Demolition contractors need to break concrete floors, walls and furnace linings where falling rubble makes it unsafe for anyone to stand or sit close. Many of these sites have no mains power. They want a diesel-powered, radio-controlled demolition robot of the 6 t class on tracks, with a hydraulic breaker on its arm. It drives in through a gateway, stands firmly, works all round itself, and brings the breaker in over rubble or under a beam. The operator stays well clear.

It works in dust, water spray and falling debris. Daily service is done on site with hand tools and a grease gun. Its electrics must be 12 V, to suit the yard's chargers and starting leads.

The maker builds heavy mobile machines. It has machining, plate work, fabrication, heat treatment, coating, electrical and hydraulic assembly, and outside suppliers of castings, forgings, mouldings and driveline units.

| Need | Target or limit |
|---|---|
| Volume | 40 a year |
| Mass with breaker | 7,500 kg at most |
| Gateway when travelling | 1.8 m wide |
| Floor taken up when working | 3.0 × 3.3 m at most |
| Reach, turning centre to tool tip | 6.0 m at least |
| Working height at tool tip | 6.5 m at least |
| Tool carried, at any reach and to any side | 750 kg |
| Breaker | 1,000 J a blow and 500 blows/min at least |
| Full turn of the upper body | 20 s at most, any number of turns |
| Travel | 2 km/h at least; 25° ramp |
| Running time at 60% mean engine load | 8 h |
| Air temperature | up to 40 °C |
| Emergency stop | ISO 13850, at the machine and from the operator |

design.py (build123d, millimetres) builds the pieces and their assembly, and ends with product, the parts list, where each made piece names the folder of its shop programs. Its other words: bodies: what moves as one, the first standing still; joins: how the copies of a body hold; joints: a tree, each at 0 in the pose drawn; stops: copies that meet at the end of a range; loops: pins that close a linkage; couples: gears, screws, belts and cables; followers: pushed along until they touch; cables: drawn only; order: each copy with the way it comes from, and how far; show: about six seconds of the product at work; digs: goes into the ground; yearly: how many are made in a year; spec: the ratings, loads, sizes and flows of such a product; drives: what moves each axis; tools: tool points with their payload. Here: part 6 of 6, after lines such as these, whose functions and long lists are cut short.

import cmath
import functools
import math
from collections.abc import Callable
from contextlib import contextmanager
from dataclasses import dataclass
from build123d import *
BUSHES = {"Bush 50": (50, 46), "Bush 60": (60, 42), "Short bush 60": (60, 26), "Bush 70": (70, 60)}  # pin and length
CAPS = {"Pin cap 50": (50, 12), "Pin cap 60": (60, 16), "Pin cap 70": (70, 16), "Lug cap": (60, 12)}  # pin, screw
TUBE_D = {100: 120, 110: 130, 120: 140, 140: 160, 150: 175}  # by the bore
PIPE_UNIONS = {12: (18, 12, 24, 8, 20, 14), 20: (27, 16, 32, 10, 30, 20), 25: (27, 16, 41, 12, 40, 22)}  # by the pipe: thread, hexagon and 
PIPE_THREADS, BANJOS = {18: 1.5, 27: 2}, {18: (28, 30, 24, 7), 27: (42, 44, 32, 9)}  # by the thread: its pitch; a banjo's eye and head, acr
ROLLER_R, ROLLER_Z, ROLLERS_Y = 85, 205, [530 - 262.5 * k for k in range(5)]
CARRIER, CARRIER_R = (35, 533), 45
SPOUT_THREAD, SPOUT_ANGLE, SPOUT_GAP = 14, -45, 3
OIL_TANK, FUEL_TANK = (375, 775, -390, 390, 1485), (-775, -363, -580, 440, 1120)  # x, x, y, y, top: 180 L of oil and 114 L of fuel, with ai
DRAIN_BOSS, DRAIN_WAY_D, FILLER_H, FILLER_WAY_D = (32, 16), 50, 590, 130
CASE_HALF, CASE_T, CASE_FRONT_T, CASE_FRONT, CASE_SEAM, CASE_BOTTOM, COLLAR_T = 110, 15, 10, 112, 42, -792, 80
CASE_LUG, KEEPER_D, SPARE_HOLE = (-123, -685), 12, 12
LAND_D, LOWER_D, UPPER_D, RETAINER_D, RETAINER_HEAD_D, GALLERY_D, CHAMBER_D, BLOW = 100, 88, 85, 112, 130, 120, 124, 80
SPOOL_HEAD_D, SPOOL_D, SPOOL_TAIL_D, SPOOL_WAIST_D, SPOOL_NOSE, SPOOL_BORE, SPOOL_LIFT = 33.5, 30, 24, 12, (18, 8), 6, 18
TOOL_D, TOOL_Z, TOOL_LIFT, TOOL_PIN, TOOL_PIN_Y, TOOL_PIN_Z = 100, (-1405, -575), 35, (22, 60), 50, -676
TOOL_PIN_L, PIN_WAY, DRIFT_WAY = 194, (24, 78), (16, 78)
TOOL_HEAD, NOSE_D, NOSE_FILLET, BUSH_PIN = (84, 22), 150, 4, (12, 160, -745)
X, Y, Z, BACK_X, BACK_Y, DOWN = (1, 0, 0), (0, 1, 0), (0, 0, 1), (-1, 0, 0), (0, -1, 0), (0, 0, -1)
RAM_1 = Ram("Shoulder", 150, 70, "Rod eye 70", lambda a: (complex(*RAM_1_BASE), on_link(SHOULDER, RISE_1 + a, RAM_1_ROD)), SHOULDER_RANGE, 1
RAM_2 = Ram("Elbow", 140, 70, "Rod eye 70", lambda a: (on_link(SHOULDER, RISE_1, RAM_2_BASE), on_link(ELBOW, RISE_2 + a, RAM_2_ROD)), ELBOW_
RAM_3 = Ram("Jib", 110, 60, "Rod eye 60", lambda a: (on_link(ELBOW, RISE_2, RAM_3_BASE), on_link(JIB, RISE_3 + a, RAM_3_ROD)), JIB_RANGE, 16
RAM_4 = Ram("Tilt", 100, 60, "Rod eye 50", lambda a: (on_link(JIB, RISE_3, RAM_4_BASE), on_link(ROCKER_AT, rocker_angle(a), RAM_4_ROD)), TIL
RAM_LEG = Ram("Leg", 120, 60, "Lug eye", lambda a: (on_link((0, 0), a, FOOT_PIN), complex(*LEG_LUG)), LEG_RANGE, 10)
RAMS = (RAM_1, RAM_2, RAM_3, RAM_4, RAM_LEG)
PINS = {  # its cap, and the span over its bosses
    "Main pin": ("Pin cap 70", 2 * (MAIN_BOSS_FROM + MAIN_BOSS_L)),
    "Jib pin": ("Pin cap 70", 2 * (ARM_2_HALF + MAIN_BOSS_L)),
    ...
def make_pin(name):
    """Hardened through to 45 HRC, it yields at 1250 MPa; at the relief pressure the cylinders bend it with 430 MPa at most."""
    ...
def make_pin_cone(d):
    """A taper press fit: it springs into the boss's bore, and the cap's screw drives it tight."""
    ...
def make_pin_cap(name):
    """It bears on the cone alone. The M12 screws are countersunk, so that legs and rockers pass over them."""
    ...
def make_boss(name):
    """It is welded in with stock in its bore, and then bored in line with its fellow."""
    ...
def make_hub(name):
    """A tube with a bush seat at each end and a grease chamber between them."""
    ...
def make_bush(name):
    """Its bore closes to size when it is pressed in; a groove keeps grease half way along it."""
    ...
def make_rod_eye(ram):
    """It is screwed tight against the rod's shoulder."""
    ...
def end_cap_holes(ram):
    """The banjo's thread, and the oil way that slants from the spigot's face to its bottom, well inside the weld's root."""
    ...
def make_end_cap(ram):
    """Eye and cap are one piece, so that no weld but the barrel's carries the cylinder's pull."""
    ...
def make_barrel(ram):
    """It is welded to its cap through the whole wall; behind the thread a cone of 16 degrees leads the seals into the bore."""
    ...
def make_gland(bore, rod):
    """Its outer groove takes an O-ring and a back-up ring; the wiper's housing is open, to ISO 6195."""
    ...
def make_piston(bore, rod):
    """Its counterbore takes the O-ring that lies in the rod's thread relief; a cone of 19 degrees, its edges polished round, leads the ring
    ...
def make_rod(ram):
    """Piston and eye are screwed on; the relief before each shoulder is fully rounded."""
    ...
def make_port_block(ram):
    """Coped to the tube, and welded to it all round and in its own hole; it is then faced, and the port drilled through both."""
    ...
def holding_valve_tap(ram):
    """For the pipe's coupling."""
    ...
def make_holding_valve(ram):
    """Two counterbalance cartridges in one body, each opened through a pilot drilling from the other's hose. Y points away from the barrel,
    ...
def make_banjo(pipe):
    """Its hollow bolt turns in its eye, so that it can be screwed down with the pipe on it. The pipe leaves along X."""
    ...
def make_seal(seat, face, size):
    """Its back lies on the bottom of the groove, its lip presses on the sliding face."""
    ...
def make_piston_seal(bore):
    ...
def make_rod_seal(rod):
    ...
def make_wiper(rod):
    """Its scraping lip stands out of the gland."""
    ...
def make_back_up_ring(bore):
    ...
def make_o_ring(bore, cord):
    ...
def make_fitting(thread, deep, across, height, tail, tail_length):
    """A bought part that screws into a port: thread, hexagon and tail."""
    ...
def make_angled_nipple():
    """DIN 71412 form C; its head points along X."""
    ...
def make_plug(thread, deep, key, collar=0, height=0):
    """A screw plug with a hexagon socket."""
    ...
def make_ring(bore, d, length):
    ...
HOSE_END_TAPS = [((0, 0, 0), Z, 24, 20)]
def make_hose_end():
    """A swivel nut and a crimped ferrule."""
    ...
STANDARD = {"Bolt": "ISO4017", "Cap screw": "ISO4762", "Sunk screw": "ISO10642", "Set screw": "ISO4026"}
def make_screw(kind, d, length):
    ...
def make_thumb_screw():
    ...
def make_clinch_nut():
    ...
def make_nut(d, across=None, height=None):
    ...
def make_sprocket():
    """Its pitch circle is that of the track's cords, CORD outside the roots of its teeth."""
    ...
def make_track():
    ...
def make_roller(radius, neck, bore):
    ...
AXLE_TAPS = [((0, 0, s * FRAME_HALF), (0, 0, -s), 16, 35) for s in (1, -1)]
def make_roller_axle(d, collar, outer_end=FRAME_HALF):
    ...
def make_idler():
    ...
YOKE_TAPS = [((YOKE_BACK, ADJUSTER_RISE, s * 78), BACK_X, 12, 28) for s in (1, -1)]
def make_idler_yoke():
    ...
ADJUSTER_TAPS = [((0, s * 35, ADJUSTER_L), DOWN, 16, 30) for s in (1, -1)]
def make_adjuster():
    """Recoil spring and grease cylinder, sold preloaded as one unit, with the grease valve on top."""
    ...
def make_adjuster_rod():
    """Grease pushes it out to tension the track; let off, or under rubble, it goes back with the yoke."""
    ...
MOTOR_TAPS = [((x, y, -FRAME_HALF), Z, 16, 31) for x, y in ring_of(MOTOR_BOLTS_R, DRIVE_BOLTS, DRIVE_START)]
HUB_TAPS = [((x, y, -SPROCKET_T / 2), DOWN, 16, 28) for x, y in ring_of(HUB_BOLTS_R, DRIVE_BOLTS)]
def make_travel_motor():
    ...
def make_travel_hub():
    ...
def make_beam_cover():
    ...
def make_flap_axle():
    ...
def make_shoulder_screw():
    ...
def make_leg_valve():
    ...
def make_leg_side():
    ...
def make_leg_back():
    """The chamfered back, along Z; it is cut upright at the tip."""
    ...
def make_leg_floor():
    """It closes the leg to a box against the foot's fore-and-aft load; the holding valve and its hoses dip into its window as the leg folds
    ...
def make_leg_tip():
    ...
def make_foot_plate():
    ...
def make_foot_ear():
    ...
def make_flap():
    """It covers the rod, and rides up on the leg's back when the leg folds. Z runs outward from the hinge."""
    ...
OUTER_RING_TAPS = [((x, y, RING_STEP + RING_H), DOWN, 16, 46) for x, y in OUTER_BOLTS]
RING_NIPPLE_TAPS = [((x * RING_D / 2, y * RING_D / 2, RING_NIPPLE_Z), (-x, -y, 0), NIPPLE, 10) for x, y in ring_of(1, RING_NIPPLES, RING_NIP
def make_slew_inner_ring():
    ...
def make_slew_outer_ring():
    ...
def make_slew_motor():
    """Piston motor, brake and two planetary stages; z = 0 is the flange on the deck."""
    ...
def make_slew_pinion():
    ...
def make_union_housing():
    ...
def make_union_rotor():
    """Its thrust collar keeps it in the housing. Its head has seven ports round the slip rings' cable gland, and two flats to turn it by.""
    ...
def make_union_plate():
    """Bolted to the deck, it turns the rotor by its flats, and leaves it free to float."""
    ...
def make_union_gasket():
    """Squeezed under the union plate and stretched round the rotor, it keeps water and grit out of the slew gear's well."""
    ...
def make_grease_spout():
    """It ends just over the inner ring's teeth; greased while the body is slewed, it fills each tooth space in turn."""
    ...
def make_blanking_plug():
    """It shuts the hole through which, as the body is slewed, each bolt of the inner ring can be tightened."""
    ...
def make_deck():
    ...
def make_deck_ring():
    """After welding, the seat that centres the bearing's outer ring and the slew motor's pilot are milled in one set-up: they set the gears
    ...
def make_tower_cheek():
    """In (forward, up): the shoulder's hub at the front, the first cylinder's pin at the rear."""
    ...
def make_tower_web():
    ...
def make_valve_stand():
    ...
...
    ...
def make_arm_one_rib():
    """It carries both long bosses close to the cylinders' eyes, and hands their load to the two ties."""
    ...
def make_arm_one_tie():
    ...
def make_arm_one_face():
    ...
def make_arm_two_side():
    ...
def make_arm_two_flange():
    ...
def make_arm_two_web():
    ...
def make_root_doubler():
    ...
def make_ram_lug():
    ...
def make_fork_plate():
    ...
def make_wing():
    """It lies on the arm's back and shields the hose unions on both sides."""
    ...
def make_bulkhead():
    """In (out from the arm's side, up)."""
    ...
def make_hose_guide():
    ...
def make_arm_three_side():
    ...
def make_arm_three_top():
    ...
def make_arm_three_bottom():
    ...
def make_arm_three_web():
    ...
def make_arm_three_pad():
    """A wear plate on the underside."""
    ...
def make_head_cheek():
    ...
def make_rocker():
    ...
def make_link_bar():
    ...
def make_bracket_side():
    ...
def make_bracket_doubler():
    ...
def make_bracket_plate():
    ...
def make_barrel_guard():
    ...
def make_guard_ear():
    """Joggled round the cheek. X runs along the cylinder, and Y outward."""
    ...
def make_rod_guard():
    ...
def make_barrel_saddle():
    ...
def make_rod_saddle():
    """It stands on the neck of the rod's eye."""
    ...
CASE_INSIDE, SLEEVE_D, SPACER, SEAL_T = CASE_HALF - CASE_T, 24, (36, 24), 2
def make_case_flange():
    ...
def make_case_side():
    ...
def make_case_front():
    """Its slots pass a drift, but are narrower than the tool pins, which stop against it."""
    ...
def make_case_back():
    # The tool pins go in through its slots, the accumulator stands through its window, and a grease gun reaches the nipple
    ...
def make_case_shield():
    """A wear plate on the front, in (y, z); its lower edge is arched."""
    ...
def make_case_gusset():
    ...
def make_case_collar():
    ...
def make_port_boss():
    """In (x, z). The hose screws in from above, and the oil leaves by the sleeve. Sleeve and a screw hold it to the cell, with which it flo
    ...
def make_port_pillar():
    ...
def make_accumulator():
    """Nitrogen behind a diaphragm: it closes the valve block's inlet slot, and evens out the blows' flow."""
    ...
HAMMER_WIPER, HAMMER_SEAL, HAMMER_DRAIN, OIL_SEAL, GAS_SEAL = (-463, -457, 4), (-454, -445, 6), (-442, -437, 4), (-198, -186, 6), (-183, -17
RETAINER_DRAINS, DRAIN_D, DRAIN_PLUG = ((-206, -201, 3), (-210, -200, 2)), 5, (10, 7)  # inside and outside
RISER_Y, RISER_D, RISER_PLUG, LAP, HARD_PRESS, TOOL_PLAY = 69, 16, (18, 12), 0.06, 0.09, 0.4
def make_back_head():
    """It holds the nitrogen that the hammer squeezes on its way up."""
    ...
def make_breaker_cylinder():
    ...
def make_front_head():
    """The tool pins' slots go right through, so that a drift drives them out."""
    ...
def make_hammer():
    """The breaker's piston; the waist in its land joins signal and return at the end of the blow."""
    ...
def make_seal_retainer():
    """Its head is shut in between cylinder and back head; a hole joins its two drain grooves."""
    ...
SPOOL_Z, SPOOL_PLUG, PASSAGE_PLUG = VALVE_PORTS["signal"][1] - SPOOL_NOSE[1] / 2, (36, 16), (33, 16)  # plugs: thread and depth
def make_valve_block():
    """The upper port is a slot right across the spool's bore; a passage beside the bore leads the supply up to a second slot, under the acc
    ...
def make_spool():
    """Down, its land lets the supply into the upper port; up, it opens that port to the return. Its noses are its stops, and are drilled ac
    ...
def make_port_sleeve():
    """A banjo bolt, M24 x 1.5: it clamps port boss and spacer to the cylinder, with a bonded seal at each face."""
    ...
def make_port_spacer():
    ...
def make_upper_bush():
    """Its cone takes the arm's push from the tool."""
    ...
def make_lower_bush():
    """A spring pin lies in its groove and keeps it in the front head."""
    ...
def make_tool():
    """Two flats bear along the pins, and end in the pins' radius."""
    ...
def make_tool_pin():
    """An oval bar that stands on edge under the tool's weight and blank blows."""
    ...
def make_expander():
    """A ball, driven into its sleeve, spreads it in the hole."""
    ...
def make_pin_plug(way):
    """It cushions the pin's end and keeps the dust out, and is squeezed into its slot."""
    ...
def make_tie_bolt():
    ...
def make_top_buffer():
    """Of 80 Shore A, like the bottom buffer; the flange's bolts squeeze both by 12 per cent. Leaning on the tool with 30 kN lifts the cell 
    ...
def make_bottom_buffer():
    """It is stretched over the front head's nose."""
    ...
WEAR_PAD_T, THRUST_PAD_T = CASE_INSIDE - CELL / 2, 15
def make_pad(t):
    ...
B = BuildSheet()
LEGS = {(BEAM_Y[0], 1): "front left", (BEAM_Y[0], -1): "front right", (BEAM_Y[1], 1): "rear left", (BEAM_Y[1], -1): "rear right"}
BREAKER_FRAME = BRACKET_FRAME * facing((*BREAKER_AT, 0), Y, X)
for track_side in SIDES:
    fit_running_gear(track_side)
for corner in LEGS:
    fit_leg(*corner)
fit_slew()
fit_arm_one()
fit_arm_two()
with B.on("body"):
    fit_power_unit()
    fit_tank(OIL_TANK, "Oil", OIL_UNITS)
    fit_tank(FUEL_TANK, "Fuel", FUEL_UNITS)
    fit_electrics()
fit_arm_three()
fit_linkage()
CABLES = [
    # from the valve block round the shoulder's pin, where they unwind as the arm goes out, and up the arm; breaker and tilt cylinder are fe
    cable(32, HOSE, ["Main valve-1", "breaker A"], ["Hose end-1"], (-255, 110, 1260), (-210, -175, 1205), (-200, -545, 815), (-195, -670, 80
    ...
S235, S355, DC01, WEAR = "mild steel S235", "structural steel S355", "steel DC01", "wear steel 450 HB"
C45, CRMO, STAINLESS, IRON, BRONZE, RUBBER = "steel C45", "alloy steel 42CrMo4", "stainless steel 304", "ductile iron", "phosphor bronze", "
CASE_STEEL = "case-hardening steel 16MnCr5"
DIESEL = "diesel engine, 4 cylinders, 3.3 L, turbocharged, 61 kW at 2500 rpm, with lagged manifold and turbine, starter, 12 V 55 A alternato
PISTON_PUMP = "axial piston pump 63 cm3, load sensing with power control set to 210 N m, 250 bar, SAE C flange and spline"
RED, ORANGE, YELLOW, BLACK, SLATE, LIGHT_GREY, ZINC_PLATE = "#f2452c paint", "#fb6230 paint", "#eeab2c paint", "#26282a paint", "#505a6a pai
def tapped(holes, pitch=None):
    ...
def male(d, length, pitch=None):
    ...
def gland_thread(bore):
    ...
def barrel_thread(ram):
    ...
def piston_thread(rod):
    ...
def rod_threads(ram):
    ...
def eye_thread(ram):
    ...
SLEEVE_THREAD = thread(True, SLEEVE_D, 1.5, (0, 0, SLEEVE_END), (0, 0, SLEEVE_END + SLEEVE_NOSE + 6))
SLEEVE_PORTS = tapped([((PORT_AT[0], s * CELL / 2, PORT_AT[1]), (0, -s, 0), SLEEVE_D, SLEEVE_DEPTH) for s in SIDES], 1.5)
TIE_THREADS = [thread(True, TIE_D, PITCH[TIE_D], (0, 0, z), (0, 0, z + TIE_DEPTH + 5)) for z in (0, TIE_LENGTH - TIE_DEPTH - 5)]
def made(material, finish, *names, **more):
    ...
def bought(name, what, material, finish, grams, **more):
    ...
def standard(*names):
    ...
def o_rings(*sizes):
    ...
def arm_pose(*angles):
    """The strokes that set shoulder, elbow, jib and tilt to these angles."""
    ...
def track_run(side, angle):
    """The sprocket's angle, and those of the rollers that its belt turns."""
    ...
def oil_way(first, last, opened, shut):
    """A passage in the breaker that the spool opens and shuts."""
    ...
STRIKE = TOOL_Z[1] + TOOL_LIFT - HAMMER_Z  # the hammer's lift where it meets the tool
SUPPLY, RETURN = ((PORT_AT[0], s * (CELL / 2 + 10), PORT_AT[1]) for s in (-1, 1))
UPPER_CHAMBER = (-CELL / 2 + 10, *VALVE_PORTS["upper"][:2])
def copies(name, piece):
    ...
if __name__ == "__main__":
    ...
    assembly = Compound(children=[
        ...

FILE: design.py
        *copies("Lug boss", make_boss("Lug boss")),  # Lug boss
        *copies("Flap axle", make_flap_axle()),  # Flap axle
        *copies("Bush 50", make_bush("Bush 50")),  # Bush 50
        *copies("Short bush 60", make_bush("Short bush 60")),  # Short bush 60
        *copies("Grease nipple", make_fitting(10, 5.5, 11, 3, 6.5, 7)),  # Grease nipple
        *copies("Angled nipple", make_angled_nipple()),  # Angled nipple
        *copies("Leg valve", make_leg_valve()),  # Leg valve
        *copies("Cap screw M8x60", make_screw("Cap screw", 8, 60)),  # Cap screw M8x60
        *copies("Beam cover", make_beam_cover()),  # Beam cover
        *copies("Bolt M8x20", make_screw("Bolt", 8, 20)),  # Bolt M8x20
        *copies("Idler yoke", make_idler_yoke()),  # Idler yoke
        *copies("Idler", make_idler()),  # Idler
        *copies("Track adjuster", make_adjuster()),  # Track adjuster
        *copies("Adjuster rod", make_adjuster_rod()),  # Adjuster rod
        *copies("Cap screw M12x35", make_screw("Cap screw", 12, 35)),  # Cap screw M12x35
        *copies("Bolt M16x45", make_screw("Bolt", 16, 45)),  # Bolt M16x45
        *copies("Roller axle", make_roller_axle(50, 80)),  # Roller axle

        *copies("Roller", make_roller(ROLLER_R, 55, 50.2)),  # Roller
        *copies("Bolt M16x40", make_screw("Bolt", 16, 40)),  # Bolt M16x40
        *copies("Carrier axle", make_roller_axle(26, 38, 95)),  # Carrier axle
        *copies("Carrier roller", make_roller(CARRIER_R, 19, 26.2)),  # Carrier roller
        *copies("Travel motor", make_travel_motor()),  # Travel motor
        *copies("Travel hub", make_travel_hub()),  # Travel hub
        *copies("Sprocket", make_sprocket()),  # Sprocket
        *copies("Bolt M12x45", make_screw("Bolt", 12, 45)),  # Bolt M12x45
        *copies("Rubber track", make_track()),  # Rubber track
        *copies("Leg barrel", make_barrel(RAM_LEG)),  # Leg barrel
        *copies("End cap 100", make_end_cap(RAM_4)),  # End cap 100
        *copies("Port block 100", make_port_block(RAM_4)),  # Port block 100
        *copies("End cap 120", make_end_cap(RAM_LEG)),  # End cap 120
        *copies("Port block 120", make_port_block(RAM_LEG)),  # Port block 120
        *copies("Lug eye", make_rod_eye(RAM_LEG)),  # Lug eye
        *copies("Rod eye 50", make_rod_eye(RAM_4)),  # Rod eye 50
        *copies("Set screw M10x20", make_screw("Set screw", 10, 20)),  # Set screw M10x20
        *copies("Pipe union 12", make_fitting(*PIPE_UNIONS[12])),  # Pipe union 12
        *copies("Banjo 12", make_banjo(12)),  # Banjo 12
        *copies("Pipe union 20", make_fitting(*PIPE_UNIONS[20])),  # Pipe union 20
        *copies("Banjo 20", make_banjo(20)),  # Banjo 20
        *copies("Pipe union 25", make_fitting(*PIPE_UNIONS[25])),  # Pipe union 25
        *copies("Banjo 25", make_banjo(25)),  # Banjo 25
        *copies("Holding valve", make_holding_valve(RAM_1)),  # Holding valve
        *copies("Leg holding valve", make_holding_valve(RAM_LEG)),  # Leg holding valve
        *copies("Cap screw M8x35", make_screw("Cap screw", 8, 35)),  # Cap screw M8x35
        *copies("Cap screw M8x30", make_screw("Cap screw", 8, 30)),  # Cap screw M8x30
        *copies("Leg rod", make_rod(RAM_LEG)),  # Leg rod
        *copies("Gland 100", make_gland(100, 60)),  # Gland 100
        *copies("Gland 120", make_gland(120, 60)),  # Gland 120
        *copies("Back up ring 100", make_back_up_ring(100)),  # Back up ring 100
        *copies("Back up ring 110", make_back_up_ring(110)),  # Back up ring 110
        *copies("Back up ring 120", make_back_up_ring(120)),  # Back up ring 120
        *copies("Back up ring 140", make_back_up_ring(140)),  # Back up ring 140
        *copies("Back up ring 150", make_back_up_ring(150)),  # Back up ring 150
        *copies("Rod seal 60", make_rod_seal(60)),  # Rod seal 60
        *copies("Wiper 60", make_wiper(60)),  # Wiper 60
        *copies("O ring 93x4", make_o_ring(93, 4)),  # O ring 93x4
        *copies("O ring 113x4", make_o_ring(113, 4)),  # O ring 113x4
        *copies("O ring 38x3", make_o_ring(38, 3)),  # O ring 38x3
        *copies("Piston 100", make_piston(100, 60)),  # Piston 100
        *copies("Piston 120", make_piston(120, 60)),  # Piston 120
        *copies("Set screw M6x16", make_screw("Set screw", 6, 16)),  # Set screw M6x16
        *copies("Piston seal 100", make_piston_seal(100)),  # Piston seal 100
        *copies("Piston seal 120", make_piston_seal(120)),  # Piston seal 120
        *copies("Lug pin", make_pin("Lug pin")),  # Lug pin
        *copies("Lug cap", make_pin_cap("Lug cap")),  # Lug cap
        *copies("Pin cone 50", make_pin_cone(50)),  # Pin cone 50
        *copies("Pin cap 50", make_pin_cap("Pin cap 50")),  # Pin cap 50
        *copies("Sunk screw M12x30", make_screw("Sunk screw", 12, 30)),  # Sunk screw M12x30
        *copies("Leg floor", make_leg_floor()),  # Leg floor
        *copies("Leg side", make_leg_side()),  # Leg side
        *copies("Leg back", make_leg_back()),  # Leg back
        *copies("Leg tip", make_leg_tip()),  # Leg tip
        *copies("Leg boss", make_boss("Leg boss")),  # Leg boss
        *copies("Leg pin", make_pin("Leg pin")),  # Leg pin
        *copies("Foot plate", make_foot_plate()),  # Foot plate
        *copies("Foot ear", make_foot_ear()),  # Foot ear
        *copies("Flap", make_flap()),  # Flap
        *copies("Flap screw", make_shoulder_screw()),  # Flap screw
        *copies("Union housing", make_union_housing()),  # Union housing
        *copies("Union rotor", make_union_rotor()),  # Union rotor
        *copies("Bolt M12x35", make_screw("Bolt", 12, 35)),  # Bolt M12x35
        *copies("Slew inner ring", make_slew_inner_ring()),  # Slew inner ring
        *copies("Slew outer ring", make_slew_outer_ring()),  # Slew outer ring
        *copies("Cap screw M16x90", make_screw("Cap screw", 16, 90)),  # Cap screw M16x90
        *copies("Deck", make_deck()),  # Deck
        *copies("Deck ring", make_deck_ring()),  # Deck ring
        *copies("Tower web", make_tower_web()),  # Tower web
        *copies("Tower cheek", make_tower_cheek()),  # Tower cheek
        *copies("Tower hub", make_hub("Tower hub")),  # Tower hub
        *copies("Ram boss", make_boss("Ram boss")),  # Ram boss
        *copies("Big ram boss", make_boss("Big ram boss")),  # Big ram boss
        *copies("Valve stand", make_valve_stand()),  # Valve stand
        *copies("Battery frame", make_battery_frame()),  # Battery frame
        *copies("Mid hoop", make_mid_hoop()),  # Mid hoop
        *copies("Rear hoop", make_rear_hoop()),  # Rear hoop
        *copies("Bush 70", make_bush("Bush 70")),  # Bush 70
        *copies("Bolt M16x90", make_screw("Bolt", 16, 90)),  # Bolt M16x90
        *copies("Blanking plug", make_blanking_plug()),  # Blanking plug
        *copies("Union plate", make_union_plate()),  # Union plate
        *copies("Grease spout", make_grease_spout()),  # Grease spout
        *copies("Union gasket", make_union_gasket()),  # Union gasket
        *copies("Bolt M10x25", make_screw("Bolt", 10, 25)),  # Bolt M10x25
        *copies("Slew motor", make_slew_motor()),  # Slew motor
        *copies("Slew pinion", make_slew_pinion()),  # Slew pinion
        *copies("Arm one side", make_arm_one_side()),  # Arm one side
        *copies("Arm one tie", make_arm_one_tie()),  # Arm one tie
        *copies("Arm one face", make_arm_one_face()),  # Arm one face
        *copies("Arm one rib", make_arm_one_rib()),  # Arm one rib
        *copies("Main boss", make_boss("Main boss")),  # Main boss
        *copies("Long boss", make_boss("Long boss")),  # Long boss
        *copies("Main pin", make_pin("Main pin")),  # Main pin
        *copies("Pin cone 70", make_pin_cone(70)),  # Pin cone 70
        *copies("Pin cap 70", make_pin_cap("Pin cap 70")),  # Pin cap 70
        *copies("Bolt M16x35", make_screw("Bolt", 16, 35)),  # Bolt M16x35
        *copies("Shoulder barrel", make_barrel(RAM_1)),  # Shoulder barrel
        *copies("End cap 150", make_end_cap(RAM_1)),  # End cap 150
        *copies("Port block 150", make_port_block(RAM_1)),  # Port block 150
        *copies("Rod eye 60", make_rod_eye(RAM_3)),  # Rod eye 60
        *copies("Rod eye 70", make_rod_eye(RAM_1)),  # Rod eye 70
        *copies("Bush 60", make_bush("Bush 60")),  # Bush 60
        *copies("Shoulder rod", make_rod(RAM_1)),  # Shoulder rod
        *copies("Gland 150", make_gland(150, 70)),  # Gland 150
        *copies("Rod seal 70", make_rod_seal(70)),  # Rod seal 70
        *copies("Wiper 70", make_wiper(70)),  # Wiper 70
        *copies("O ring 143x4", make_o_ring(143, 4)),  # O ring 143x4
        *copies("O ring 48x3", make_o_ring(48, 3)),  # O ring 48x3
        *copies("Piston 150", make_piston(150, 70)),  # Piston 150
        *copies("Piston seal 150", make_piston_seal(150)),  # Piston seal 150
        *copies("Ram pin", make_pin("Ram pin")),  # Ram pin
        *copies("Big ram pin", make_pin("Big ram pin")),  # Big ram pin
        *copies("Pin cone 60", make_pin_cone(60)),  # Pin cone 60
        *copies("Pin cap 60", make_pin_cap("Pin cap 60")),  # Pin cap 60
        *copies("Long ram pin", make_pin("Long ram pin")),  # Long ram pin
        *copies("Arm two flange", make_arm_two_flange()),  # Arm two flange
        *copies("Arm two web", make_arm_two_web()),  # Arm two web
        *copies("Arm two side", make_arm_two_side()),  # Arm two side
        *copies("Root doubler", make_root_doubler()),  # Root doubler
        *copies("Elbow hub", make_hub("Elbow hub")),  # Elbow hub
        *copies("Ram lug", make_ram_lug()),  # Ram lug
        *copies("Fork plate", make_fork_plate()),  # Fork plate
        *copies("Wing", make_wing()),  # Wing
        *copies("Bulkhead", make_bulkhead()),  # Bulkhead
        *copies("Hose guide", make_hose_guide()),  # Hose guide
        *copies("Big union", make_fitting(24, 30, 36, 24, 38, 150)),  # Big union
        *copies("Thin union", make_fitting(22, 26, 27, 16, 30, 60)),  # Thin union
        *copies("Hose end", make_hose_end()),  # Hose end
        *copies("Elbow barrel", make_barrel(RAM_2)),  # Elbow barrel
        *copies("End cap 140", make_end_cap(RAM_2)),  # End cap 140
        *copies("Port block 140", make_port_block(RAM_2)),  # Port block 140
        *copies("Elbow rod", make_rod(RAM_2)),  # Elbow rod
        *copies("Gland 140", make_gland(140, 70)),  # Gland 140
        *copies("O ring 133x4", make_o_ring(133, 4)),  # O ring 133x4
        *copies("Piston 140", make_piston(140, 70)),  # Piston 140
        *copies("Piston seal 140", make_piston_seal(140)),  # Piston seal 140
        *copies("Main valve", make_main_valve()),  # Main valve
        *copies("Cap screw M10x80", make_screw("Cap screw", 10, 80)),  # Cap screw M10x80
        *copies("Engine mount", make_engine_mount()),  # Engine mount
        *copies("Engine", make_engine()),  # Engine
        *copies("Crankshaft", make_crankshaft()),  # Crankshaft
        *copies("Fan pulley", make_fan_pulley()),  # Fan pulley
        *copies("Fan belt", make_fan_belt()),  # Fan belt
        *copies("Fan guard", make_fan_guard()),  # Fan guard
        *copies("Coupling", make_coupling()),  # Coupling
        *copies("Cap screw M10x30", make_screw("Cap screw", 10, 30)),  # Cap screw M10x30
        *copies("Pump adapter", make_pump_adapter()),  # Pump adapter
        *copies("Bolt M10x40", make_screw("Bolt", 10, 40)),  # Bolt M10x40
        *copies("Pump", make_pump()),  # Pump
        *copies("Pump shaft", make_pump_shaft()),  # Pump shaft
        *copies("Cap screw M16x40", make_screw("Cap screw", 16, 40)),  # Cap screw M16x40
        *copies("Fan", make_fan()),  # Fan
        *copies("Air cleaner", make_air_cleaner()),  # Air cleaner
        *copies("Bolt M12x30", make_screw("Bolt", 12, 30)),  # Bolt M12x30
        *copies("Cooler", make_cooler()),  # Cooler
        *copies("Fan bellows", make_fan_bellows()),  # Fan bellows
        *copies("Duct wall", make_duct_wall()),  # Duct wall
        *copies("Duct roof", make_duct_roof()),  # Duct roof
        *copies("Counterweight", make_counterweight()),  # Counterweight
        *copies("Bolt M20x70", make_screw("Bolt", 20, 70)),  # Bolt M20x70
        *copies("Pressure filter", make_footed_filter("Pressure filter", 100, 330, 140, 10)),  # Pressure filter
        *copies("Tank foot", make_tank_foot()),  # Tank foot
        *copies("Oil tank floor", make_tank_floor(OIL_TANK)),  # Oil tank floor
        *copies("Oil tank wall", make_tank_wall(OIL_TANK)),  # Oil tank wall
        *copies("Oil tank baffle", make_tank_baffle(OIL_TANK)),  # Oil tank baffle
        *copies("Oil tank lid", make_tank_lid(OIL_TANK)),  # Oil tank lid
        *copies("Tank pad", make_tank_pad()),  # Tank pad
        *copies("Drain boss", make_drain_boss()),  # Drain boss
        *copies("Drain plug", make_fitting(16, 12, 22, 8, 0, 0)),  # Drain plug
        *copies("Return filter", make_lid_unit("Return filter", 380, 70)),  # Return filter
        *copies("Cap screw M6x14", make_screw("Cap screw", 6, 14)),  # Cap screw M6x14
        *copies("Suction filter", make_lid_unit("Suction filter", 540, 110)),  # Suction filter
        *copies("Drain inlet", make_lid_unit("Drain inlet", 400, 60)),  # Drain inlet
        *copies("Breather", make_lid_unit("Breather", 200, 60)),  # Breather
        *copies("Level sensor", make_lid_unit("Level sensor", 300, 30)),  # Level sensor
        *copies("Radio receiver", make_receiver()),  # Radio receiver
        *copies("Cap screw M8x16", make_screw("Cap screw", 8, 16)),  # Cap screw M8x16
        *copies("Bolt M12x70", make_screw("Bolt", 12, 70)),  # Bolt M12x70
        *copies("Fuel tank floor", make_tank_floor(FUEL_TANK)),  # Fuel tank floor
        *copies("Fuel tank wall", make_tank_wall(FUEL_TANK)),  # Fuel tank wall
        *copies("Fuel tank baffle", make_tank_baffle(FUEL_TANK)),  # Fuel tank baffle
        *copies("Fuel tank lid", make_tank_lid(FUEL_TANK)),  # Fuel tank lid
        *copies("Fuel cap", make_lid_unit("Fuel cap", 60, FILLER_H)),  # Fuel cap
        *copies("Fuel sender", make_lid_unit("Fuel sender", 275, 30)),  # Fuel sender
        *copies("Fuel separator", make_footed_filter("Fuel separator", 90, 220, 130, 8)),  # Fuel separator
        *copies("Cap screw M8x22", make_screw("Cap screw", 8, 22)),  # Cap screw M8x22
        *copies("Control box", make_control_box()),  # Control box
        *copies("Bolt M8x12", make_screw("Bolt", 8, 12)),  # Bolt M8x12
        *copies("Cable grommet", make_cable_grommet()),  # Cable grommet
        *copies("Controller", make_controller()),  # Controller
        *copies("Stop board", make_stop_board()),  # Stop board
        *copies("Safety relay", make_safety_relay()),  # Safety relay
        *copies("Cap screw M4x10", make_screw("Cap screw", 4, 10)),  # Cap screw M4x10
        *copies("Box door", make_box_door()),  # Box door
        *copies("Stop button", make_button(44, 42)),  # Stop button
        *copies("Panel nut", make_nut(22, 28, 6)),  # Panel nut
        *copies("Key switch", make_button(26, 28)),  # Key switch
        *copies("Start button", make_button(28, 24)),  # Start button
        *copies("Display", make_display()),  # Display
        *copies("Battery", make_battery()),  # Battery
        *copies("Battery stud", make_stud(8, 260)),  # Battery stud
        *copies("Battery strap", make_battery_strap()),  # Battery strap
        *copies("Nut M8", make_nut(8)),  # Nut M8
        *copies("Arm three bottom", make_arm_three_bottom()),  # Arm three bottom
        *copies("Arm three web", make_arm_three_web()),  # Arm three web
        *copies("Arm three side", make_arm_three_side()),  # Arm three side
        *copies("Linkage hub", make_hub("Linkage hub")),  # Linkage hub
        *copies("Arm three top", make_arm_three_top()),  # Arm three top
        *copies("Arm three pad", make_arm_three_pad()),  # Arm three pad
        *copies("Head cheek", make_head_cheek()),  # Head cheek
        *copies("Jib hub", make_hub("Jib hub")),  # Jib hub
        *copies("Guard boss", make_boss("Guard boss")),  # Guard boss
        *copies("Jib pin", make_pin("Jib pin")),  # Jib pin
        *copies("Jib barrel", make_barrel(RAM_3)),  # Jib barrel
        *copies("End cap 110", make_end_cap(RAM_3)),  # End cap 110
        *copies("Port block 110", make_port_block(RAM_3)),  # Port block 110
        *copies("Jib rod", make_rod(RAM_3)),  # Jib rod
        *copies("Gland 110", make_gland(110, 60)),  # Gland 110
        *copies("O ring 103x4", make_o_ring(103, 4)),  # O ring 103x4
        *copies("Piston 110", make_piston(110, 60)),  # Piston 110
        *copies("Piston seal 110", make_piston_seal(110)),  # Piston seal 110
        *copies("Tilt barrel", make_barrel(RAM_4)),  # Tilt barrel
        *copies("Barrel saddle", make_barrel_saddle()),  # Barrel saddle
        *copies("Tilt rod", make_rod(RAM_4)),  # Tilt rod
        *copies("Rod saddle", make_rod_saddle()),  # Rod saddle
        *copies("Barrel guard", make_barrel_guard()),  # Barrel guard
        *copies("Guard ear", make_guard_ear()),  # Guard ear
        *copies("Guard pin", make_pin("Guard pin")),  # Guard pin
        *copies("Rod guard", make_rod_guard()),  # Rod guard
        *copies("Link bar", make_link_bar()),  # Link bar
        *copies("Rocker", make_rocker()),  # Rocker
        *copies("Linkage boss", make_boss("Linkage boss")),  # Linkage boss
        *copies("Rocker boss", make_boss("Rocker boss")),  # Rocker boss
        *copies("Linkage pin", make_pin("Linkage pin")),  # Linkage pin
        *copies("Rocker pin", make_pin("Rocker pin")),  # Rocker pin
        *copies("Bracket plate", make_bracket_plate()),  # Bracket plate
        *copies("Bracket side", make_bracket_side()),  # Bracket side
        *copies("Bracket doubler", make_bracket_doubler()),  # Bracket doubler
        *copies("Case back", make_case_back()),  # Case back
        *copies("Case side", make_case_side()),  # Case side
        *copies("Case front", make_case_front()),  # Case front
        *copies("Case flange", make_case_flange()),  # Case flange
        *copies("Case collar", make_case_collar()),  # Case collar
        *copies("Case shield", make_case_shield()),  # Case shield
        *copies("Case gusset", make_case_gusset()),  # Case gusset
        *copies("Bottom buffer", make_bottom_buffer()),  # Bottom buffer
        *copies("Front head", make_front_head()),  # Front head
        *copies("Upper bush", make_upper_bush()),  # Upper bush
        *copies("Lower bush", make_lower_bush()),  # Lower bush
        *copies("Bush pin", make_ring(7, *BUSH_PIN[:2])),  # Bush pin
        *copies("Tie bolt", make_tie_bolt()),  # Tie bolt
        *copies("Breaker cylinder", make_breaker_cylinder()),  # Breaker cylinder
        *copies("Hammer seal", make_seal(LOWER_D + LAP + 2 * HAMMER_SEAL[2], LOWER_D, HAMMER_SEAL)),  # Hammer seal
        *copies("Hammer wiper", make_seal(LOWER_D + LAP + 2 * HAMMER_WIPER[2], LOWER_D, HAMMER_WIPER)),  # Hammer wiper
        *copies("Seal drain plug", make_plug(*DRAIN_PLUG, 5, 14, 3)),  # Seal drain plug
        *copies("Gallery plug", make_plug(*RISER_PLUG, 8, 24, 5)),  # Gallery plug
        *copies("Expander", make_expander()),  # Expander
        *copies("Hammer", make_hammer()),  # Hammer
        *copies("Seal retainer", make_seal_retainer()),  # Seal retainer
        *copies("Retainer seal", make_seal(UPPER_D + 0.2 + 2 * OIL_SEAL[2], UPPER_D, OIL_SEAL)),  # Retainer seal
        *copies("O ring 105x4", make_o_ring(105, 4)),  # O ring 105x4
        *copies("O ring 123x4", make_o_ring(123, 4)),  # O ring 123x4
        *copies("Back head", make_back_head()),  # Back head
        *copies("Nut M20", make_nut(20)),  # Nut M20
        *copies("Gas valve", make_fitting(12, 14, 19, 12, 10, 10)),  # Gas valve
        *copies("Valve block", make_valve_block()),  # Valve block
        *copies("Spool", make_spool()),  # Spool
        *copies("Spool plug", make_plug(*SPOOL_PLUG, 17, 42, 5)),  # Spool plug
        *copies("Valve plug", make_plug(*PASSAGE_PLUG, 17, 39, 5)),  # Valve plug
        *copies("O ring 24x3", make_o_ring(24, 3)),  # O ring 24x3
        *copies("O ring 30x3", make_o_ring(30, 3)),  # O ring 30x3
        *copies("O ring 53x3", make_o_ring(53, 3)),  # O ring 53x3
        *copies("O ring 8x3", make_o_ring(8, 3)),  # O ring 8x3
        *copies("O ring 17x3", make_o_ring(17, 3)),  # O ring 17x3
        *copies("Cap screw M10x45", make_screw("Cap screw", 10, 45)),  # Cap screw M10x45
        *copies("Wear pad", make_pad(WEAR_PAD_T)),  # Wear pad
        *copies("Thrust pad", make_pad(THRUST_PAD_T)),  # Thrust pad
        *copies("Top buffer", make_top_buffer()),  # Top buffer
        *copies("Port sleeve", make_port_sleeve()),  # Port sleeve
        *copies("Bonded seal", make_ring(24.7, 32, SEAL_T)),  # Bonded seal
        *copies("Port boss", make_port_boss()),  # Port boss
        *copies("Port spacer", make_port_spacer()),  # Port spacer
        *copies("Port pillar", make_port_pillar()),  # Port pillar
        *copies("Cap screw M12x120", make_screw("Cap screw", 12, 120)),  # Cap screw M12x120
        *copies("Accumulator", make_accumulator()),  # Accumulator
        *copies("Cap screw M12x50", make_screw("Cap screw", 12, 50)),  # Cap screw M12x50
        *copies("Hose tail", make_fitting(20, 14, 36, 22, 38, 70)),  # Hose tail
        *copies("Tool", make_tool()),  # Tool
        *copies("Tool pin", make_tool_pin()),  # Tool pin
        *copies("Pin plug", make_pin_plug(PIN_WAY)),  # Pin plug
        *copies("Dust plug", make_pin_plug(DRIFT_WAY)),  # Dust plug
        *copies("Keeper pin", make_ring(7, KEEPER_D, 2 * CASE_HALF)),  # Keeper pin
        *copies("Pod face", make_pod_face()),  # Pod face
        *copies("Pod side", make_pod_side()),  # Pod side
        *copies("Pod floor", make_pod_floor()),  # Pod floor
        *copies("Lamp shelf", make_lamp_shelf()),  # Lamp shelf
        *copies("Work light", make_work_light()),  # Work light
        *copies("Bolt M10x16", make_screw("Bolt", 10, 16)),  # Bolt M10x16
        *copies("Tail wall", make_tail_wall()),  # Tail wall
        *copies("Tail roof", make_tail_roof()),  # Tail roof
        *copies("Lunette", make_lunette()),  # Lunette
        *copies("Clinch nut", make_clinch_nut()),  # Clinch nut
        *copies("Hatch", make_hatch()),  # Hatch
        *copies("Service door", make_service_door()),  # Service door
        *copies("Thumb screw", make_thumb_screw()),  # Thumb screw
        *copies("Bolt M6x16", make_screw("Bolt", 6, 16)),  # Bolt M6x16
        *copies("Hood left", make_hood_left()),  # Hood left
        *copies("Slope left", make_slope_left()),  # Slope left
        *copies("Vent panel", make_vent_panel()),  # Vent panel
        *copies("Duct seal", make_duct_seal()),  # Duct seal
        *copies("Bolt M8x16", make_screw("Bolt", 8, 16)),  # Bolt M8x16
        *copies("Hood right", make_hood_right()),  # Hood right
        *copies("Slope right", make_slope_right()),  # Slope right
        *copies("Roof", make_roof()),  # Roof
        *copies("Silencer", make_silencer()),  # Silencer
        *copies("Heat shield", make_heat_shield()),  # Heat shield
        *copies("Beacon", make_beacon()),  # Beacon
    ])

product = {
    "name": "Diesel demolition robot with hydraulic breaker",
    "yearly": 40,
    "pieces": {
        **made(S355, BLACK, "Chassis floor", "Chassis side", "Cross tube", "Ring skirt", "Chassis top", "Ring seat", "Track frame top", "Spring wall", "Idler strap",
               "Track frame inner", "Idler guide", "Track frame outer", "Motor rib", "Beam floor", "Beam web", "Beam face", "Beam back", "Beam top", "Hip hub", "Lug boss", "Flap axle",
               "Leg floor", "Leg side", "Leg back", "Leg tip", "Leg boss", "Foot plate", "Foot ear", "Deck", "Deck ring", "Tower web",
               "Tower cheek", "Valve stand", "Battery frame", "Mid hoop", "Rear hoop", "Pump adapter", "Barrel saddle", "Rod saddle", *(f"Port block {bore}" for bore in TUBE_D)),
        **{name: entry for ram in RAMS for name, entry in made(S355, BLACK, ram.eyes[0], threads=tapped(end_cap_holes(ram)[:1], PIPE_THREADS[ram.pipe_thread])).items()},
        **made(S355, BLACK, "Lug eye", threads=[eye_thread(RAM_LEG)]),
        **made(S355, BLACK, "Rod eye 50", threads=[eye_thread(RAM_4)]),
        **made(S355, BLACK, "Rod eye 60", threads=[eye_thread(RAM_3)]),
        **made(S355, BLACK, "Rod eye 70", threads=[eye_thread(RAM_1)]),
        **made(BRONZE, "bronze", *BUSHES),
        **made(S235, BLACK, "Beam cover", "Flap", "Union plate", "Counterweight", "Oil tank floor", "Oil tank wall", "Oil tank baffle", "Oil tank lid", "Tank pad",
               "Drain boss", "Fuel tank floor", "Fuel tank wall", "Fuel tank baffle", "Fuel tank lid", "Battery strap", "Pod face", "Pod side", "Pod floor",
               "Lamp shelf", "Tail wall", "Tail roof", "Lunette", "Vent panel", "Duct wall", "Duct roof", "Fan guard", "Service door"),
        **made(WEAR, BLACK, "Sprocket"),
        **made(S355, BLACK, "Leg barrel", threads=[barrel_thread(RAM_LEG)]),
        **made(C45, "chrome", "Leg rod", threads=rod_threads(RAM_LEG)),
        **made(IRON, "steel", "Gland 100", threads=[gland_thread(100)]),
        **made(IRON, "steel", "Gland 120", threads=[gland_thread(120)]),
        **made(IRON, "steel", "Piston 100", "Piston 110", "Piston 120", threads=[piston_thread(60)]),
        **made(CRMO, "steel", *PINS, "Upper bush", "Lower bush"),
        **made(C45, ZINC_PLATE, *CAPS, "Pin cone 50", "Pin cone 60", "Pin cone 70", "Port spacer", "Port pillar"),
        **made(S355, SLATE, "Tower hub"),
        **made(S355, RED, "Ram boss", "Big ram boss", "Arm one side", "Arm one tie", "Arm one face", "Arm one rib", "Main boss", "Long boss", "Arm two flange", "Arm two web",
               "Arm two side", "Root doubler", "Elbow hub", "Ram lug", "Fork plate", "Wing", "Bulkhead", "Hose guide", "Arm three bottom", "Arm three web",
               "Arm three side", "Linkage hub", "Arm three top", "Head cheek", "Jib hub", "Guard boss", "Link bar", "Rocker", "Linkage boss", "Rocker boss",
               "Bracket plate", "Bracket side", "Bracket doubler", "Arm three pad"),
        **made(S355, BLACK, "Shoulder barrel", threads=[barrel_thread(RAM_1)]),
        **made(CRMO, "chrome", "Shoulder rod", threads=rod_threads(RAM_1)),
        **made(IRON, "steel", "Gland 150", threads=[gland_thread(150)]),
        **made(IRON, "steel", "Piston 150", "Piston 140", threads=[piston_thread(70)]),
        **made(S355, BLACK, "Elbow barrel", threads=[barrel_thread(RAM_2)]),
        **made(CRMO, "chrome", "Elbow rod", threads=rod_threads(RAM_2)),
        **made(IRON, "steel", "Gland 140", threads=[gland_thread(140)]),
        **made(S235, ZINC_PLATE, "Tank foot"),
        **made("FR4", "green plastic", "Stop board"),
        **made(DC01, LIGHT_GREY, "Box door"),
        **made(S355, BLACK, "Jib barrel", threads=[barrel_thread(RAM_3)]),
        **made(C45, "chrome", "Jib rod", threads=rod_threads(RAM_3)),
        **made(IRON, "steel", "Gland 110", threads=[gland_thread(110)]),
        **made(S355, BLACK, "Tilt barrel", threads=[barrel_thread(RAM_4)]),
        **made(C45, "chrome", "Tilt rod", threads=rod_threads(RAM_4)),
        **made(S235, SLATE, "Barrel guard", "Guard ear", "Rod guard"),
        **made(S355, YELLOW, "Case back", "Case side", "Case front", "Case flange", "Case collar", "Case shield", "Case gusset", "Port boss"),
        **made(RUBBER, "black rubber", "Bottom buffer", "Wear pad", "Thrust pad", "Top buffer", "Pin plug", "Dust plug", "Duct seal", "Union gasket"),
        **made(CRMO, "blackened steel", "Front head", "Seal retainer", "Back head", "Valve block", "Tool pin"),
        **made(CRMO, "blackened steel", "Tie bolt", threads=TIE_THREADS),
        **made(CRMO, "blackened steel", "Breaker cylinder", threads=SLEEVE_PORTS),
        **made(CASE_STEEL, "steel", "Hammer", "Spool"),
        **made(CRMO, ZINC_PLATE, "Port sleeve", threads=[SLEEVE_THREAD]),
        **made(CRMO, "#6b6862 paint", "Tool"),
        **made(S235, ORANGE, "Hood left", "Slope left", "Hood right", "Slope right", "Roof", "Hatch"),
        **made(STAINLESS, "stainless steel", "Heat shield"),
        **bought("Grease nipple", "grease nipple M10 x 1, cone head", "steel", ZINC_PLATE, 6, threads=[male(10, 5.5, 1)]),
        **bought("Angled nipple", "grease nipple M10 x 1, cone head at 90 degrees, DIN 71412 C", "steel", ZINC_PLATE, 14, threads=[male(10, 5.5, 1)]),
        **bought("Grease spout", "grease nipple with an 8 mm delivery tube for open gears, M14 x 1.5", "steel", ZINC_PLATE, 45, threads=[male(SPOUT_THREAD, 12, 1.5)]),
        **bought("Leg valve", "leg valve block, two solenoid sections with pressure sensors, 12 V 2 A", "steel", ZINC_PLATE, 4000),
        **bought("Idler yoke", "front idler 400 with yoke, sealed bearings", "steel", BLACK, 18000, threads=tapped(YOKE_TAPS)),
        **bought("Idler", "front idler 400 with yoke, sealed bearings", "steel", BLACK, 34000),
        **bought("Track adjuster", "track adjuster: grease cylinder with preloaded recoil spring, 60 stroke", "steel", BLACK, 17000, threads=tapped(ADJUSTER_TAPS)),
        **bought("Adjuster rod", "track adjuster: grease cylinder with preloaded recoil spring, 60 stroke", "steel", BLACK, 5000),
        **bought("Roller axle", "track roller 170, sealed bearings", "steel", BLACK, 4000, threads=tapped(AXLE_TAPS)),
        **bought("Roller", "track roller 170, sealed bearings", "steel", BLACK, 14000),
        **bought("Carrier axle", "carrier roller 90, sealed bearings", "steel", BLACK, 1000, threads=tapped(AXLE_TAPS[1:])),
        **bought("Carrier roller", "carrier roller 90, sealed bearings", "steel", BLACK, 3500),
        **bought("Travel motor", "hydraulic travel motor, two speeds with automatic shift, with 55:1 planetary reducer, brake and counterbalance valve, 6 kN m", "steel", BLACK, 48000, threads=tapped(MOTOR_TAPS)),
        **bought("Travel hub", "hydraulic travel motor, two speeds with automatic shift, with 55:1 planetary reducer, brake and counterbalance valve, 6 kN m", "steel", BLACK, 34000, threads=tapped(HUB_TAPS)),
        **bought("Rubber track", "rubber track belt 300 x 52.5 x 92, steel cords and cores", "rubber NR", "black rubber", 194000),
        **bought("Holding valve", "double counterbalance valve, flange-mounted, cross-piloted 4:1, 160 L/min, 350 bar", "steel", BLACK, 3800, threads=tapped(holding_valve_tap(RAM_1), 2)),
        **bought("Leg holding valve", "double counterbalance valve, flange-mounted, cross-piloted 4:1, 40 L/min, 350 bar", "steel", BLACK, 1400, threads=tapped(holding_valve_tap(RAM_LEG), 1.5)),

        **bought("Pipe union 12", "cutting-ring stud coupling for 12 mm pipe, M18 x 1.5 with sealing ring", "steel", ZINC_PLATE, 70, threads=[male(18, 12, 1.5)]),
        **bought("Pipe union 20", "cutting-ring stud coupling for 20 mm pipe, M27 x 2 with sealing ring", "steel", ZINC_PLATE, 200, threads=[male(27, 16, 2)]),
        **bought("Pipe union 25", "cutting-ring stud coupling for 25 mm pipe, M27 x 2 with sealing ring", "steel", ZINC_PLATE, 330, threads=[male(27, 16, 2)]),
        **bought("Banjo 12", "cutting-ring banjo coupling for 12 mm pipe, M18 x 1.5 with sealing rings, 400 bar", "steel", ZINC_PLATE, 190, threads=[male(18, 12, 1.5)]),
        **bought("Banjo 20", "cutting-ring banjo coupling for 20 mm pipe, M27 x 2 with sealing rings, 400 bar", "steel", ZINC_PLATE, 620, threads=[male(27, 16, 2)]),
        **bought("Banjo 25", "cutting-ring banjo coupling for 25 mm pipe, M27 x 2 with sealing rings, 400 bar", "steel", ZINC_PLATE, 720, threads=[male(27, 16, 2)]),
        **{name: entry for bore in TUBE_D for name, entry in bought(f"Back up ring {bore}", f"back-up ring for an O-ring seal, bore {bore}, polyurethane", "TPU", "white plastic", 2).items()},
        **bought("Piston seal 120", "compact piston seal with guide rings, bore 120, 400 bar", "rubber NBR", "black rubber", 72),
        **bought("Blanking plug", "blanking plug for a 38 mm hole", "rubber NBR", "black rubber", 18),
        **bought("Rod seal 60", "hydraulic rod seal 60 x 72 x 10, polyurethane u-cup, 400 bar", "TPU", "#2a62b8 plastic", 14),
        **bought("Wiper 60", "rod wiper seal 60 x 68 x 6 with scraping lip, polyurethane", "TPU", "#2a62b8 plastic", 7),
        **bought("Piston seal 100", "compact piston seal with guide rings, bore 100, 400 bar", "rubber NBR", "black rubber", 60),
        **bought("Flap screw", "short shoulder screw 12 x 5, M10", "steel", ZINC_PLATE, 32, threads=[male(10, 16)]),
        **bought("Union housing", "hydraulic rotary union, 7 passages, with 12 slip rings", "steel", SLATE, 22000),
        **bought("Union rotor", "hydraulic rotary union, 7 passages, with 12 slip rings", "steel", "steel", 20000),
        **bought("Slew inner ring", "four-point ball slewing bearing 940, sealed, internal gear module 8, 88 teeth", "steel", "steel", 72000),
        **bought("Slew outer ring", "four-point ball slewing bearing 940, sealed, internal gear module 8, 88 teeth", "steel", "#8a8a80 paint", 88000, threads=tapped(OUTER_RING_TAPS) + tapped(RING_NIPPLE_TAPS, 1)),
        **bought("Slew motor", "hydraulic slew motor with 20:1 planetary reducer, disc brake and pinion, 2.4 kN m", "steel", SLATE, 58000),
        **bought("Slew pinion", "hydraulic slew motor with 20:1 planetary reducer, disc brake and pinion, 2.4 kN m", "steel", "steel", 9000),
        **bought("Rod seal 70", "hydraulic rod seal 70 x 82 x 10, polyurethane u-cup, 400 bar", "TPU", "#2a62b8 plastic", 14),
        **bought("Wiper 70", "rod wiper seal 70 x 78 x 6 with scraping lip, polyurethane", "TPU", "#2a62b8 plastic", 7),
        **bought("Piston seal 150", "compact piston seal with guide rings, bore 150, 400 bar", "rubber NBR", "black rubber", 90),
        **bought("Big union", "bulkhead hose union DN19 with ferrule, M24 x 1.5", "steel", ZINC_PLATE, 650, threads=[male(24, 30, 1.5)]),
        **bought("Thin union", "bulkhead hose union DN16 with ferrule, M22 x 1.5", "steel", ZINC_PLATE, 280, threads=[male(22, 26, 1.5)]),
        **bought("Hose end", "hose fitting DN19 with swivel nut M24 x 1.5 and ferrule", "steel", ZINC_PLATE, 380, threads=tapped(HOSE_END_TAPS, 1.5)),
        **bought("Piston seal 140", "compact piston seal with guide rings, bore 140, 400 bar", "rubber NBR", "black rubber", 84),
        **bought("Main valve", "proportional valve block, 9 sections, load sensing, with dump valve, CAN, 150 L/min, 250 bar, 12 V 9 A", "steel", SLATE, 62000),
        **bought("Engine mount", "fail-safe engine mount 72 x 60, rubber in a steel cup with snubbers at 3 mm, M12 stud and socket", "rubber NR", "black rubber", 800, threads=[*tapped(MOUNT_TAPS), male(12, 22)]),
        **bought("Engine", DIESEL, "steel", "#70757c paint", 222000, threads=tapped(ENGINE_TAPS)),
        **bought("Crankshaft", DIESEL, "steel", "steel", 45000, threads=tapped(FLYWHEEL_TAPS)),
        **bought("Fan pulley", DIESEL, "steel", "steel", 3000, threads=tapped(FAN_TAPS)),
        **bought("Fan belt", "ribbed fan belt, 5 PK", "rubber EPDM", "black rubber", 70),
        **bought("Coupling", "flexible flywheel coupling, 400 N m, splined for SAE C", "steel", "blackened steel", 5000),
        **bought("Pump", PISTON_PUMP, "steel", "#27508c paint", 34000),
        **bought("Pump shaft", PISTON_PUMP, "steel", "steel", 2000),
        **bought("Fan", "engine fan 420, 7 blades", "PA6", "black plastic", 1200),
        **bought("Fan bellows", "square bellows for a fan cowl, 480 to 516, joined from 3 mm EPDM sheet", "rubber EPDM", "black rubber", 420),
        **bought("Air cleaner", "air cleaner 170 with cyclone", "PP", "black plastic", 2800),
        **bought("Cooler", "radiator and oil cooler, 60 kW, with fan cowl", "aluminium", "aluminium", 48000, threads=tapped(DUCT_TAPS)),
        **bought("Pressure filter", "pressure filter 160 L/min, 250 bar, with blockage switch", "steel", SLATE, 9000),
        **bought("Drain plug", "drain plug M16 x 1.5 with sealing ring", "steel", ZINC_PLATE, 35, threads=[male(16, 12, 1.5)]),
        **bought("Return filter", "return filter 250 L/min, tank top, with gasket", "aluminium", "aluminium", 4500),
        **bought("Suction filter", "suction filter 200 L/min, tank top, with gasket and temperature sensor", "aluminium", "aluminium", 4000),
        **bought("Drain inlet", "tank-top inlet for three case drains, with dip tube and gasket", "aluminium", "aluminium", 600),
        **bought("Breather", "filler breather with strainer, dipstick and gasket", "aluminium", "aluminium", 450),
        **bought("Level sensor", "oil level sensor, tank top, with gasket, 12 V 20 mA", "aluminium", "aluminium", 350),
        **bought("Radio receiver", "radio remote control receiver, CAN, two-channel stop and start contact, 12 V 0.5 A", "PA6", "#e8b020 plastic", 1200),
        **bought("Fuel cap", "fuel filler neck with gasket and vented cap", "aluminium", "aluminium", 1100),
        **bought("Fuel sender", "fuel pick-up and return with gasket and level sensor", "aluminium", "aluminium", 500),
        **bought("Fuel separator", "fuel filter with water separator", "aluminium", "aluminium", 1300),
        **bought("Control box", "steel enclosure 400 x 400 x 200, with rim gasket and three cable entries", "steel", LIGHT_GREY, 7500, threads=tapped(BOX_TAPS)),
        **bought("Cable grommet", "membrane cable grommet for a 50 mm hole, multi-cable", "rubber NBR", "black rubber", 12),
        **bought("Controller", "mobile machine controller, sealed, CAN, 12 V 3 A", "aluminium", "aluminium", 1100),
        **bought("Safety relay", "safety relay, two channels, monitored reset and feedback loop, 3 NO and 1 NC, 12 V 0.2 A", "PA6", "#e8c820 plastic", 260),
        **bought("Stop button", "emergency stop button 22 mm, twist release, 2 NC", "PC", "#d8201c plastic", 60, threads=[male(22, 14, 1.5)]),
        **bought("Panel nut", "panel nut M22 x 1.5", "PA6", "black plastic", 3, threads=tapped([((0, 0, 0), Z, 22, 6)], 1.5)),
        **bought("Key switch", "key switch 22 mm, 10 A", "PC", "black plastic", 60, threads=[male(22, 14, 1.5)]),
        **bought("Start button", "push button 22 mm, 2 NO", "PC", "#1c8c5c plastic", 60, threads=[male(22, 14, 1.5)]),
        **bought("Display", "engine display, CAN, 12 V 2 W, 22 mm mount", "PC", LIGHT_GREY, 150, threads=[male(22, 14, 1.5)]),
        **bought("Battery", "starter battery 12 V 110 Ah with isolator and 30 A fuse", "PP", "black plastic", 28000),
        "Battery stud": {"bought": "ROD M8x260"},
        **bought("Piston seal 110", "compact piston seal with guide rings, bore 110, 400 bar", "rubber NBR", "black rubber", 66),
        **bought("Bush pin", "slotted spring pin ISO 8752 12 x 160, heavy duty", "spring steel", "blackened steel", 90),
        **bought("Keeper pin", "slotted spring pin ISO 8752 12 x 220, heavy duty", "spring steel", "blackened steel", 125),
        **bought("Hammer seal", "breaker piston seal 88 x 100 x 8, polyurethane u-cup", "TPU", "#2a62b8 plastic", 16),
        **bought("Hammer wiper", "breaker dust seal 88 x 96 x 5, polyurethane", "TPU", "#2a62b8 plastic", 7),
        **bought("Seal drain plug", "screw plug M10 x 1, hexagon socket 5, with captive seal", "steel", ZINC_PLATE, 7, threads=[male(*DRAIN_PLUG, 1)]),
        **bought("Accumulator", "flange-mounted diaphragm accumulator for breakers, 0.35 L, charged to 60 bar, 250 bar", "steel", YELLOW, 8000),
        **bought("Gallery plug", "screw plug M18 x 1.5, hexagon socket 8, with captive seal", "steel", ZINC_PLATE, 38, threads=[male(*RISER_PLUG, 1.5)]),
        **bought("Expander", "expander sealing plug for an 18 mm hole, 350 bar", "steel", ZINC_PLATE, 23),
        **bought("Retainer seal", "gas and oil rod seal 85 x 97 x 11, polyurethane", "TPU", "#2a62b8 plastic", 20),
        **bought("Gas valve", "nitrogen charging valve M12 with sealing ring", "steel", ZINC_PLATE, 45, threads=[male(12, 14, 1.75)]),
        **bought("Spool plug", "screw plug M36 x 2, hexagon socket 17, with captive seal", "steel", ZINC_PLATE, 165, threads=[male(*SPOOL_PLUG, 2)]),
        **bought("Valve plug", "screw plug M33 x 2, hexagon socket 17, with captive seal", "steel", ZINC_PLATE, 135, threads=[male(*PASSAGE_PLUG, 2)]),
        **bought("Bonded seal", "bonded seal M24, 24.7 x 32 x 2, nitrile, 400 bar", "steel", ZINC_PLATE, 4),
        **bought("Hose tail", "hose fitting DN19 with ferrule, M20 x 1.5 with sealing ring", "steel", ZINC_PLATE, 420, threads=[male(20, 14, 1.5)]),
        **bought("Work light", "LED work light 12 V 27 W, IP67", "aluminium", "#d8dad8 paint", 700, threads=tapped(LAMP_TAPS)),
        **bought("Silencer", "silencer for 60 kW with spark arrester and tail pipe", "steel", "#a8aaac paint", 11000),
        **bought("Beacon", "LED beacon 12 V 5 W, amber", "PC", "#f08050 plastic", 200, threads=[male(10, 18)]),
        **o_rings((8, 3), (17, 3), (24, 3), (30, 3), (38, 3), (48, 3), (53, 3), (93, 4), (103, 4), (105, 4), (113, 4), (123, 4), (133, 4), (143, 4)),
        "Clinch nut": {"bought": "CLINCH M6"},
        **bought("Thumb screw", "flat knurled thumb screw DIN 653 M6 x 12", "steel", ZINC_PLATE, 20, threads=[male(6, 12)]),
        **standard(*(name for name in B.places if name.startswith((*STANDARD, "Nut")))),
    },
    "bodies": B.bodies,
    "joins": B.joins,
    "joints": B.joints,
    "loops": B.loops,
    "stops": B.stops,
    "couples": B.couples,
    "followers": B.followers,
    "drives": B.drives,
    "tools": [{"on": "Bracket plate-1", "at": list(BREAKER_FRAME.position), "payload_kg": 750}],
    "digs": ["Tool-1"],
    "cables": CABLES,
    "order": B.order,
    "show": [
        {"move": {"slew": 35, "crankshaft": 1440, **arm_pose(-40, 34, 15, -9)}, "seconds": 1.6},
        {"move": arm_pose(-40, 20, 18, 2), "seconds": 0.8},
        {"move": {"hammer": BLOW, "spool": SPOOL_LIFT}, "seconds": 0.15},
        {"move": {"steel": TOOL_LIFT}, "seconds": 0.15},
        *({"move": move, "seconds": 0.12} for _ in range(3) for move in ({"hammer": STRIKE, "spool": 0}, {"hammer": BLOW, "spool": SPOOL_LIFT})),
        {"move": {"steel": 0}, "seconds": 0.15},
        {"move": {"slew": -30, **arm_pose(-25, 35, 50, 30)}, "seconds": 1.8},
        {"move": {"slew": 0, **arm_pose(0, 0, 0, 0), **track_run("left", 180), **track_run("right", -180)}, "seconds": 1.4},
        {"move": {f"{name} leg rod": RAM_LEG.travel(60) for name in LEGS.values()}, "seconds": 1},
    ],
    "spec": {"grams": 6600000, "volts": 12,
             "loads": [{"in": f"{ram.name} barrel-1", "bar": 250} for ram in RAMS],
             "flows": [oil_way(SUPPLY, UPPER_CHAMBER, 0, SPOOL_LIFT), oil_way(UPPER_CHAMBER, RETURN, SPOOL_LIFT, 0)]},
}
